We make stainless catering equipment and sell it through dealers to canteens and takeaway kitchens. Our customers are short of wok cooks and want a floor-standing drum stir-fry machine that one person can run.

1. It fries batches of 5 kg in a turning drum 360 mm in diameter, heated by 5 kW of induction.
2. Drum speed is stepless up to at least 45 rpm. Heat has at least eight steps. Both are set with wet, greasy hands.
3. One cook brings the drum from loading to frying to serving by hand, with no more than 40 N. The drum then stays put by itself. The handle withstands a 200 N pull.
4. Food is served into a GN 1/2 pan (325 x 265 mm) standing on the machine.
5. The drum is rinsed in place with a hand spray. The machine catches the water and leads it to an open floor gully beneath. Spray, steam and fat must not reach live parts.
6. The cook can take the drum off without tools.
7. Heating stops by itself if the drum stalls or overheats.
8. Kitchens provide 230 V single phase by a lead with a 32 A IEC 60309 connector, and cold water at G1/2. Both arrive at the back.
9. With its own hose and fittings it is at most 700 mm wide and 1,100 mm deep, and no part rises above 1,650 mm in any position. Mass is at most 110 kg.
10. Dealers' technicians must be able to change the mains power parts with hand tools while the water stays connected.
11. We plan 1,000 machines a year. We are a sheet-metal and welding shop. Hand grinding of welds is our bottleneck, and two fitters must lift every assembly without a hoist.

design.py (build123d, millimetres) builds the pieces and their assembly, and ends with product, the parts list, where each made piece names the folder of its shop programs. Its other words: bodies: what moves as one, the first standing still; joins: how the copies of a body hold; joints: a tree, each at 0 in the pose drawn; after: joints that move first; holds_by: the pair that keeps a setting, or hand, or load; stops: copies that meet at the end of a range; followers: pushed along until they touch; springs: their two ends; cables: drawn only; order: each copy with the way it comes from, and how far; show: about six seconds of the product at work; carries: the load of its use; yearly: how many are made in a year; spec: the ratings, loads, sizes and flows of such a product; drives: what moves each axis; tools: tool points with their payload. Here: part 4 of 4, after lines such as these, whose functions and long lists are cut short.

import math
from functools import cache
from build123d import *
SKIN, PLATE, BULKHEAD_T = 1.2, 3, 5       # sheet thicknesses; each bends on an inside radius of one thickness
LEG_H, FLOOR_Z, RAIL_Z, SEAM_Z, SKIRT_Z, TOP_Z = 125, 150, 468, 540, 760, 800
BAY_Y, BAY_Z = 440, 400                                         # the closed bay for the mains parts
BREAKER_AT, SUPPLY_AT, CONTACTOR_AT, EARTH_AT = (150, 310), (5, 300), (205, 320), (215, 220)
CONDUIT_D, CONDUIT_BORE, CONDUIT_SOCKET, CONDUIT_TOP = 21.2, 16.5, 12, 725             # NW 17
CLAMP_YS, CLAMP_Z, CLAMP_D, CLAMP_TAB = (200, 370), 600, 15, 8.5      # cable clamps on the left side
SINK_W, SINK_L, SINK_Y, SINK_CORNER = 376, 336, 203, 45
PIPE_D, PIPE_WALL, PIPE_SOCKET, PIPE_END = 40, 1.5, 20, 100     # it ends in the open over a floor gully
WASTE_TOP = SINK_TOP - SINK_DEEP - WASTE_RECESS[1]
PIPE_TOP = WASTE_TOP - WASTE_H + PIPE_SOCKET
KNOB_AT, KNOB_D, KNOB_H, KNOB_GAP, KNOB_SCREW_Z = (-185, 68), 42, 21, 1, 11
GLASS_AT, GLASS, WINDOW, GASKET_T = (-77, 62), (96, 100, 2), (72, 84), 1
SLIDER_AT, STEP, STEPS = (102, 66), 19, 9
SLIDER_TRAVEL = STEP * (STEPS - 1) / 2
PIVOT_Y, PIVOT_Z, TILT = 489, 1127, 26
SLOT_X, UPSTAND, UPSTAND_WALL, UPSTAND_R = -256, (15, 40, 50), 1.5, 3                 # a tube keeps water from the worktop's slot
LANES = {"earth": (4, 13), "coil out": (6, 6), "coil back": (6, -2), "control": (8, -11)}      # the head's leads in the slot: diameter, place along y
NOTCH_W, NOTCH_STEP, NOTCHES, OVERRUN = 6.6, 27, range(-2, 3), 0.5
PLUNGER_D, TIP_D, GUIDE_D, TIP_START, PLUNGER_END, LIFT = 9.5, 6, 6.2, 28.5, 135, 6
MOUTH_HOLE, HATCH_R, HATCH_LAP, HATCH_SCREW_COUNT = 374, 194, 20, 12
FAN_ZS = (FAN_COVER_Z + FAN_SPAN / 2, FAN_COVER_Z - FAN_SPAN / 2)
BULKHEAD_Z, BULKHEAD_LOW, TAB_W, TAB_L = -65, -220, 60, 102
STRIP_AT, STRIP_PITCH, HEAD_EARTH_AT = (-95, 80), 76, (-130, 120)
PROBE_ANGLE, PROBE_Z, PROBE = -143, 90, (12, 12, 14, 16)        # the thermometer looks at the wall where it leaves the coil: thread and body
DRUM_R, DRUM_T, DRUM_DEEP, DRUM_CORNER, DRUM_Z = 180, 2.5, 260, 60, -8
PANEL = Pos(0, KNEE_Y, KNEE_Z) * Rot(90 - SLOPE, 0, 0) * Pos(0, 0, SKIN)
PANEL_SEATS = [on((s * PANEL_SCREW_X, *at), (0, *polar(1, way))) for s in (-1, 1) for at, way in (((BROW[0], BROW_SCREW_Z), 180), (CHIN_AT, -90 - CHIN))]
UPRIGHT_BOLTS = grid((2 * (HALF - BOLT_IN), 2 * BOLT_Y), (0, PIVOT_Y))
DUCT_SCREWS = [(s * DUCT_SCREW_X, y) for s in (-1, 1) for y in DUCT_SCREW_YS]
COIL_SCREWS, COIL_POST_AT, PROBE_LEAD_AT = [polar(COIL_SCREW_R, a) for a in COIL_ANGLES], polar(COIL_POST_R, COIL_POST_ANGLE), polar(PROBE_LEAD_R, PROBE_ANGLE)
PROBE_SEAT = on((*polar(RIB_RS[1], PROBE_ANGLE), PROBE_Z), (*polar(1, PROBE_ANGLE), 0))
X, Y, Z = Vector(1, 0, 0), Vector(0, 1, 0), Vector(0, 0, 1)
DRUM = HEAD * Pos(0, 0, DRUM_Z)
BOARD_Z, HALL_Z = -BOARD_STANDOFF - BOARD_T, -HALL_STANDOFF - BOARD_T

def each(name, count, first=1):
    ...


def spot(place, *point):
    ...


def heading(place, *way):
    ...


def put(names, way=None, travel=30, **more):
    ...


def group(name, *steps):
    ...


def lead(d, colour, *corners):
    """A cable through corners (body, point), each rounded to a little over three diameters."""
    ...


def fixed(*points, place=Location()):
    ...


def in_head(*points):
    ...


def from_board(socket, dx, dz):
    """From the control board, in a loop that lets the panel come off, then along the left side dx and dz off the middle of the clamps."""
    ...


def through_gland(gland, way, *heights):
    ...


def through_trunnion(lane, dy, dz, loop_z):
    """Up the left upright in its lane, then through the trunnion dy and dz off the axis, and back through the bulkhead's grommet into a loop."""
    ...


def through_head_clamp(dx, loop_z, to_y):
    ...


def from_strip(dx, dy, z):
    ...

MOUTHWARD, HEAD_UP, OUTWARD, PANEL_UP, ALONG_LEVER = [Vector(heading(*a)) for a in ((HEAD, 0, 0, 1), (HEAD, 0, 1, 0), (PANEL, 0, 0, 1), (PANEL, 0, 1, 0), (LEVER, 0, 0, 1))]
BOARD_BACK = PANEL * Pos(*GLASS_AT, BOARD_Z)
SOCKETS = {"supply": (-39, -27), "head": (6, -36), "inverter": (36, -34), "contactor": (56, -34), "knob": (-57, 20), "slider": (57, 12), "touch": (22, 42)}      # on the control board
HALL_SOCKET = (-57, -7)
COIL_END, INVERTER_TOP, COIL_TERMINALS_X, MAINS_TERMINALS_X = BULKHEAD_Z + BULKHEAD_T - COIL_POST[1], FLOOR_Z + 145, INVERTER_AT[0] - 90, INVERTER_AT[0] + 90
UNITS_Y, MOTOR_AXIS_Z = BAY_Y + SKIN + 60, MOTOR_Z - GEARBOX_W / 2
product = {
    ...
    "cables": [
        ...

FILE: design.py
        *[lead(6, "white", *fixed((COIL_TERMINALS_X + s * 8, 705, INVERTER_TOP), (COIL_TERMINALS_X + s * 8, 705, 345 + s * 5), (-140, 690, 345 + s * 5), (-170, 600, 245 + s * 5)), *through_gland(0, way, 245 + s * 5, CONDUIT_TOP + 12),
               *through_trunnion(lane, s * 4, -2.3, -180 + s * 4), *in_head(*[(COIL_POST_AT[0] + s * 4, COIL_POST_AT[1] - 3, z) for z in (-180 + s * 4, COIL_END)])) for s, way, lane in ((1, 1, "coil out"), (-1, 2, "coil back"))],
        lead(8, "grey", *from_board("head", 0, 3.4), *fixed((SLOT_X, PIVOT_Y + LANES["control"][1], CLAMP_Z + 3.4)), *through_trunnion("control", -2.8, 4.9, -150),
             *through_head_clamp(2, -150, STRIP_AT[1] + 20), *in_head((STRIP_AT[0] - 11, STRIP_AT[1] + 20, BULKHEAD_Z - 7.5))),
        lead(6, "black", *from_board("supply", 0, -4.4), *through_gland(1, 2, 560, 330), *fixed((-140, BAY_Y + 20, 330), (SUPPLY_AT[0] - 106, BAY_Y + 20, 330))),
        lead(5, "grey", *from_board("inverter", -4.7, -1.3), *through_gland(1, 0, 575, 350), *fixed((COIL_TERMINALS_X, 655, 350), (COIL_TERMINALS_X, 655, INVERTER_TOP))),
        lead(5, "black", *from_board("contactor", 4.7, -1.3), *through_gland(1, 1, 590, 368), *fixed((CONTACTOR_AT[0], 480, 380), (CONTACTOR_AT[0], 480, CONTACTOR_AT[1] + 31))),
        *[lead(1.5, colour, *fixed((k * 2.5, 0, 0), (k * 2.5, 0, -25), place=BOARD_BACK * Pos(*SOCKETS["knob"])), *fixed((k * 5, 18, BOARD_Z - 25), (k * 5, 18, -SKIN - 9.5), place=PANEL * Pos(*KNOB_AT)))
          for k, colour in ((-1, "red"), (0, "yellow"), (1, "black"))],
        lead(3, "grey", *fixed((*SOCKETS["slider"], 0), (*SOCKETS["slider"], -25), place=BOARD_BACK), *fixed((*HALL_SOCKET, BOARD_Z - 25), (*HALL_SOCKET, HALL_Z), place=PANEL * Pos(*SLIDER_AT))),
        lead(1, "orange", *fixed(*[(SOCKETS["touch"][0], y, z) for y, z in ((34, GASKET_T - BOARD_Z), (34, 7), (54, 7), (54, -25), (SOCKETS["touch"][1], -25), (SOCKETS["touch"][1], 0))], place=BOARD_BACK)),
        lead(6, "black", *from_strip(0, 24, -120), *in_head((-120, 145, MOTOR_AXIS_Z), (-79, 145, MOTOR_AXIS_Z))),
        lead(3, "white", *from_strip(5, -8, -100), *in_head((COIL_POST_AT[0], COIL_POST_AT[1] + 5, -100), (COIL_POST_AT[0], COIL_POST_AT[1] + 5, COIL_END))),
        lead(3, "white", *from_strip(-5, -26, -94), *in_head((*PROBE_LEAD_AT, -94), (*PROBE_LEAD_AT, DRUM_Z + PROBE_Z), spot(Pos(0, 0, DRUM_Z) * PROBE_SEAT, 0, 0, PROBE[3]))),
        *[lead(3, "black", *from_strip(-2, -8 - k, -118 + k), *in_head((-115, -240, -118 + k), (-125 + k, -258, z - 30), (-95, -260, z), (-68, -260, z))) for k, z in zip((0, 8), FAN_ZS)],
    ],
    "order": [
        put("Floor-1"), put(each("Inverter nut", 4), -Z, 10), put(each("Inverter stud", 2), Z),
        *[step for k in (1, 2) for step in (group(f"beam {k}", put(f"Leg beam-{k}"), put(each("Weld nut", 2, 2 * k - 1), Z)), put(f"@beam {k}", -Z, 40))],
        group("bay", put("Bay wall-1"), put("Earth stud-1", -Y), put(each("Supply nut", 6), -Y, 10)), put("@bay", Z, 40),
        group("left side", put("Lower side left-1"), put(each("Back nut", 2), -Y, 10), put(each("Hinge nut", 4), X, 10)), put("@left side", -X, 50),
        group("right side", put("Lower side right-1"), put(each("Back nut", 2, 5), -Y, 10)), put("@right side", X, 50),
        put("Rail-1", -Y, 90),
        *[step for name, back, front in (("Upper side left", 3, 1), ("Upper side right", 7, 3)) for step in (
            group(name, put(f"{name}-1"), put(each("Back nut", 2, back), -Y, 10), *[put(f"Panel nut-{k}", heading(PANEL_SEATS[k - 1], 0, 0, -1), 10) for k in (front, front + 1)]), put(f"@{name}", Z))],
        put(each("Clamp stud", 2), X, 15),
        group("top", put("Worktop-1"), put("Cable upstand-1", Z), put("Tray-1", -Z, 60), put(each("Upright seat", 2), -Z, 60), put(each("Cross beam", 2), -Z, 40), put("Sink-1", -Z, 40)), put("@top", Z, 160),
        put("Waste-1", Z, 200), put("Waste seal-1", -Z, 50), put("Waste nut-1", -Z, 50), put("Cone ring-1", -Z), put("Pipe nut-1", -Z), put("Drain grommet-1", -Z, 10), put("Drain pipe-1", -Z, PIPE_TOP - LEG_H),
        put(each("Cable clamp", 2), X), put(each("Clamp nut", 2), X, 15),
        *[put([f"Leg-{k}", f"Leg foot-{k}"], -Z) for k in (1, 2, 3, 4)],
        put(["Conduit gland-1", "Bay gland-1"], path=[[0, 0, 30], [100, 0, 0], [0, 350, 0]]), put(each("Gland nut", 2), path=[[0, 0, -20], [100, 0, 0], [0, 350, 0]]),
        put("Conduit-1", path=[[0, 0, 20], [100, 0, 0], [0, 350, 0]]), put("Earth washer-1", Y), put("Earth nut-1", Y),
        put(["Power supply-1", "Contactor-1"], Y, 400), put(each("Supply screw", 6), Y, 400), put("Breaker-1", Y, 400), put(each("Breaker screw", 2), -Y, 460), put("Inverter-1", Y, 300), put(each("Inverter screw", 2), Z),
        group("rider", put("Rider-1"), put("Rider magnet-1", -OUTWARD, 10), put("Slider bar-1", X, 120), put(["Detent case-1", "Detent ball-1"], -PANEL_UP, 10), put("Slider end-1", -X, 10), put("Slider end-2", X, 10)),
        group("panel", put("Control panel-1"), put([*each("Board standoff", 4), *each("Hall standoff", 2)], OUTWARD, 15),
              put(["Potentiometer-1", "Potentiometer shaft-1"], -OUTWARD), put("Potentiometer nut-1", OUTWARD), put("Knob-1", OUTWARD), put("Knob set screw-1", -PANEL_UP),
              put("@rider", OUTWARD), put(each("Slider screw", 2), -OUTWARD), put("Hall board-1", -OUTWARD), put(each("Hall screw", 2), -OUTWARD),
              put("Glass gasket-1", OUTWARD), put("Touch glass-1", OUTWARD), put("Control board-1", -OUTWARD), put(each("Board screw", 4), -OUTWARD), put("Name plate-1", OUTWARD)),
        put("@panel", -Y, 120), *[put(f"Panel screw-{k}", heading(place, 0, 0, 1), 80) for k, place in enumerate(PANEL_SEATS, 1)],
        group("rear", put("Head rear-1"), put(each("Hatch nut", HATCH_SCREW_COUNT), MOUTHWARD, 10)), group("box", put("Fan box-1"), put(each("Cover nut", 4), HEAD_UP, 10)),
        group("fans", put("Fan cover-1"), put(each("Fan stud", 8), HEAD_UP, 10), *[put([f"Fan frame-{k}", f"Fan rotor-{k}"], HEAD_UP, 40) for k in (1, 2)], put(each("Fan nut", 8), HEAD_UP, 15)),
        group("coil", put(["Induction coil-1", "Coil blanket-1"]), put("Drum thermometer-1", heading(DRUM * PROBE_SEAT, 0, 0, 1))),
        group("cap", put("Bearing cap-1"), put("Torque pin-1", -MOUTHWARD)),
        group("spindle", put("Drum shaft-1"), put(["Bearing inner ring-1", "Bearing outer ring-1"], MOUTHWARD, 70), put(["Bearing inner ring-2", "Bearing outer ring-2"], -MOUTHWARD, 100),
              put("Bearing housing-1", MOUTHWARD, 110), put("Shaft seal-1", MOUTHWARD, 50), put(["Drive pin-1", "Motor key-1"], X, 35), put("@cap", -MOUTHWARD, 90), put(each("Cap screw", 4), -MOUTHWARD)),
        group("motor", put(["Gear motor-1", "Gear motor output-1"]), put("Torque arm-1", MOUTHWARD), put(each("Motor screw", 4), MOUTHWARD), put("Torque bush-1", MOUTHWARD, 10)),
        group("right upright", put("Upright right-1"), put("Bush-2", -X), put(each("Upright dowel", 2, 3), -Z), put("Index spacer-1", X), put("Index wheel-1", X), put(each("Index screw", 3), X), put(each("Index pin", 2), X)),
        group("left upright", put("Upright left-1"), put("Bush-1", X), put(each("Upright dowel", 2), -Z)),
        group("sleeve", put("Pull sleeve-1"), put("Grip-1", -ALONG_LEVER, 110)), group("ball", put("Ball knob-1"), put("Ball stud-1", -ALONG_LEVER)),
        group("lever", put("Lever hub-1"), put("Lever tube-1", ALONG_LEVER), put("Plunger-1", ALONG_LEVER, 230), put("@sleeve", ALONG_LEVER, 140), put("Cross pin-1", X),
              put("Latch spring-1", ALONG_LEVER, 120), put("@ball", ALONG_LEVER)),
        group("head", put("Head shell-1"), put("Bulkhead-1", -MOUTHWARD, 260), put("@box", -HEAD_UP, 40), put("Head front-1", MOUTHWARD, 40), put("Drip collar-1", MOUTHWARD), put("@rear", -MOUTHWARD, 60),
              put(["Head grommet-1", "Probe grommet-1"], MOUTHWARD, 12), put("@coil", path=[list(MOUTHWARD * 20), list(HEAD_UP * 140 + X * 12), list(MOUTHWARD * 320)]), put(each("Coil screw", 4), -MOUTHWARD),
              put("Loom guard-1", path=[list(MOUTHWARD * 5), list(X * 50), list(MOUTHWARD * 320)]), put(each("Guard screw", 2), MOUTHWARD),
              put("@spindle", -MOUTHWARD, 220), put(each("Housing screw", 4), MOUTHWARD), put("@motor", -MOUTHWARD, 200), put("Shaft screw-1", -MOUTHWARD),
              put("Terminal block-1", -MOUTHWARD, 200), put(each("Strip screw", 2), -MOUTHWARD), put("Head clamp-1", -MOUTHWARD, 200), put("Head clamp screw-1", -MOUTHWARD),
              put("Head earth washer-1", -MOUTHWARD), put("Head earth screw-1", -MOUTHWARD), put("@fans", -HEAD_UP, 50), put(each("Cover screw", 4), -HEAD_UP),
              put("Trunnion left-1", -X), put(each("Trunnion screw", 4), -X), put("Trunnion grommet-1", -X, 40), put("Trunnion right-1", X), put(each("Trunnion screw", 4, 5), X),
              put("@left upright", -X, 80), put("@right upright", X, 100), put("@lever", X, 40), put("Hub screw-1", X)),
        put("@head", Z, 80), *[put(f"Upright bolt-{k}", path=[[0, 0, -80], [-x / 4, 0, 0], [0, 450, 0]]) for k, (x, _) in enumerate(UPRIGHT_BOLTS, 1)],
        put("Slot grommet-1", path=[[0, 0, 20], [-40, 0, 0]]), put("Duct gasket-1", -X), put("Duct cover-1", -X), put(each("Duct screw", len(DUCT_SCREWS)), -X),
        put("Hatch gasket-1", -MOUTHWARD), put("Motor hatch-1", -MOUTHWARD), put(each("Hatch screw", HATCH_SCREW_COUNT), -MOUTHWARD),
        group("drum", put("Drum-1"), put("Drum doubler-1", -MOUTHWARD), put("Drum hub-1", -MOUTHWARD), put("Drum lip-1", MOUTHWARD), put("Blade-1", MOUTHWARD, 280)),
        put("@drum", MOUTHWARD, 320), put("Drum screw-1", MOUTHWARD, 300), put("Roof seal-1", Y),
        group("back", put("Back-1"), put([*each("Fitting nut", 6), *each("Bay nut", 8)], -Y, 10), put("Mains inlet-1", Y, 50), put("Water elbow-1", Y), put(each("Fitting screw", 6), Y)),
        put("@back", path=[[0, 20, 0], [0, 0, -45], [0, 80, 0]]), put(each("Back screw", 8), Y), put("Bay gasket-1", Y), put("Bay cover-1", Y), put(each("Bay screw", 8), Y),
        group("door", put("Door-1"), put(each("Hinge nut", 4, 5), X, 10), put("Door liner-1", Y), put("Handle-1", -Y), put(each("Handle screw", 2), Y, 80)), put("Door magnet-1", -Y), put("Magnet nut-1", path=[[0, 15, 0], [-100, 0, 0], [0, -120, 0]]), put("@door", -Y, 80),
        *[put([f"Hinge fixed leaf-{k}", f"Hinge door leaf-{k}"], -X) for k in (1, 2)], put(each("Hinge screw", 8), -X),
        put("Gun clip-1", X), put("Clip screw-1", X), put("Rinsing gun-1", X, 40), put("Hose-1", -Z, 40), put("Strainer-1", path=[[0, 0, 170], [0, -330, 0]]),
    ],
    "show": [
        {"move": {"latch": LIFT}, "seconds": 0.3}, {"move": {"tilt": -NOTCH_STEP}, "seconds": 0.7}, {"move": {"latch": 0}, "seconds": 0.2},
        {"move": {"speed knob": -60, "power slider": 3 * STEP}, "seconds": 0.5},
        {"move": {"drum": -540, "front fan": 3600, "rear fan": 3600}, "seconds": 2, "steady": True},
        {"move": {"latch": LIFT, "power slider": -SLIDER_TRAVEL}, "seconds": 0.4}, {"move": {"tilt": 2 * NOTCH_STEP, "drum": -810}, "seconds": 1.2}, {"move": {"drum": -990}, "seconds": 0.7, "steady": True},
        {"move": {"tilt": 0, "drum": -1080}, "seconds": 0.8}, {"move": {"latch": 0}, "seconds": 0.2},
    ],
    "spec": {
        "grams": 95000,
        "volts": 230, "watts": 5200, "mates": [["Water elbow-1", "G1/2"]],
        "loads": [{"joint": "drum", "newton_metres": 15}],
        "flows": [{"of": "water", "bar": 0, "in": [0, SINK_Y + 40, WASTE_TOP + 8], "out": [0, SINK_Y, PIPE_END + 5], "bore": 6}],
    },
}
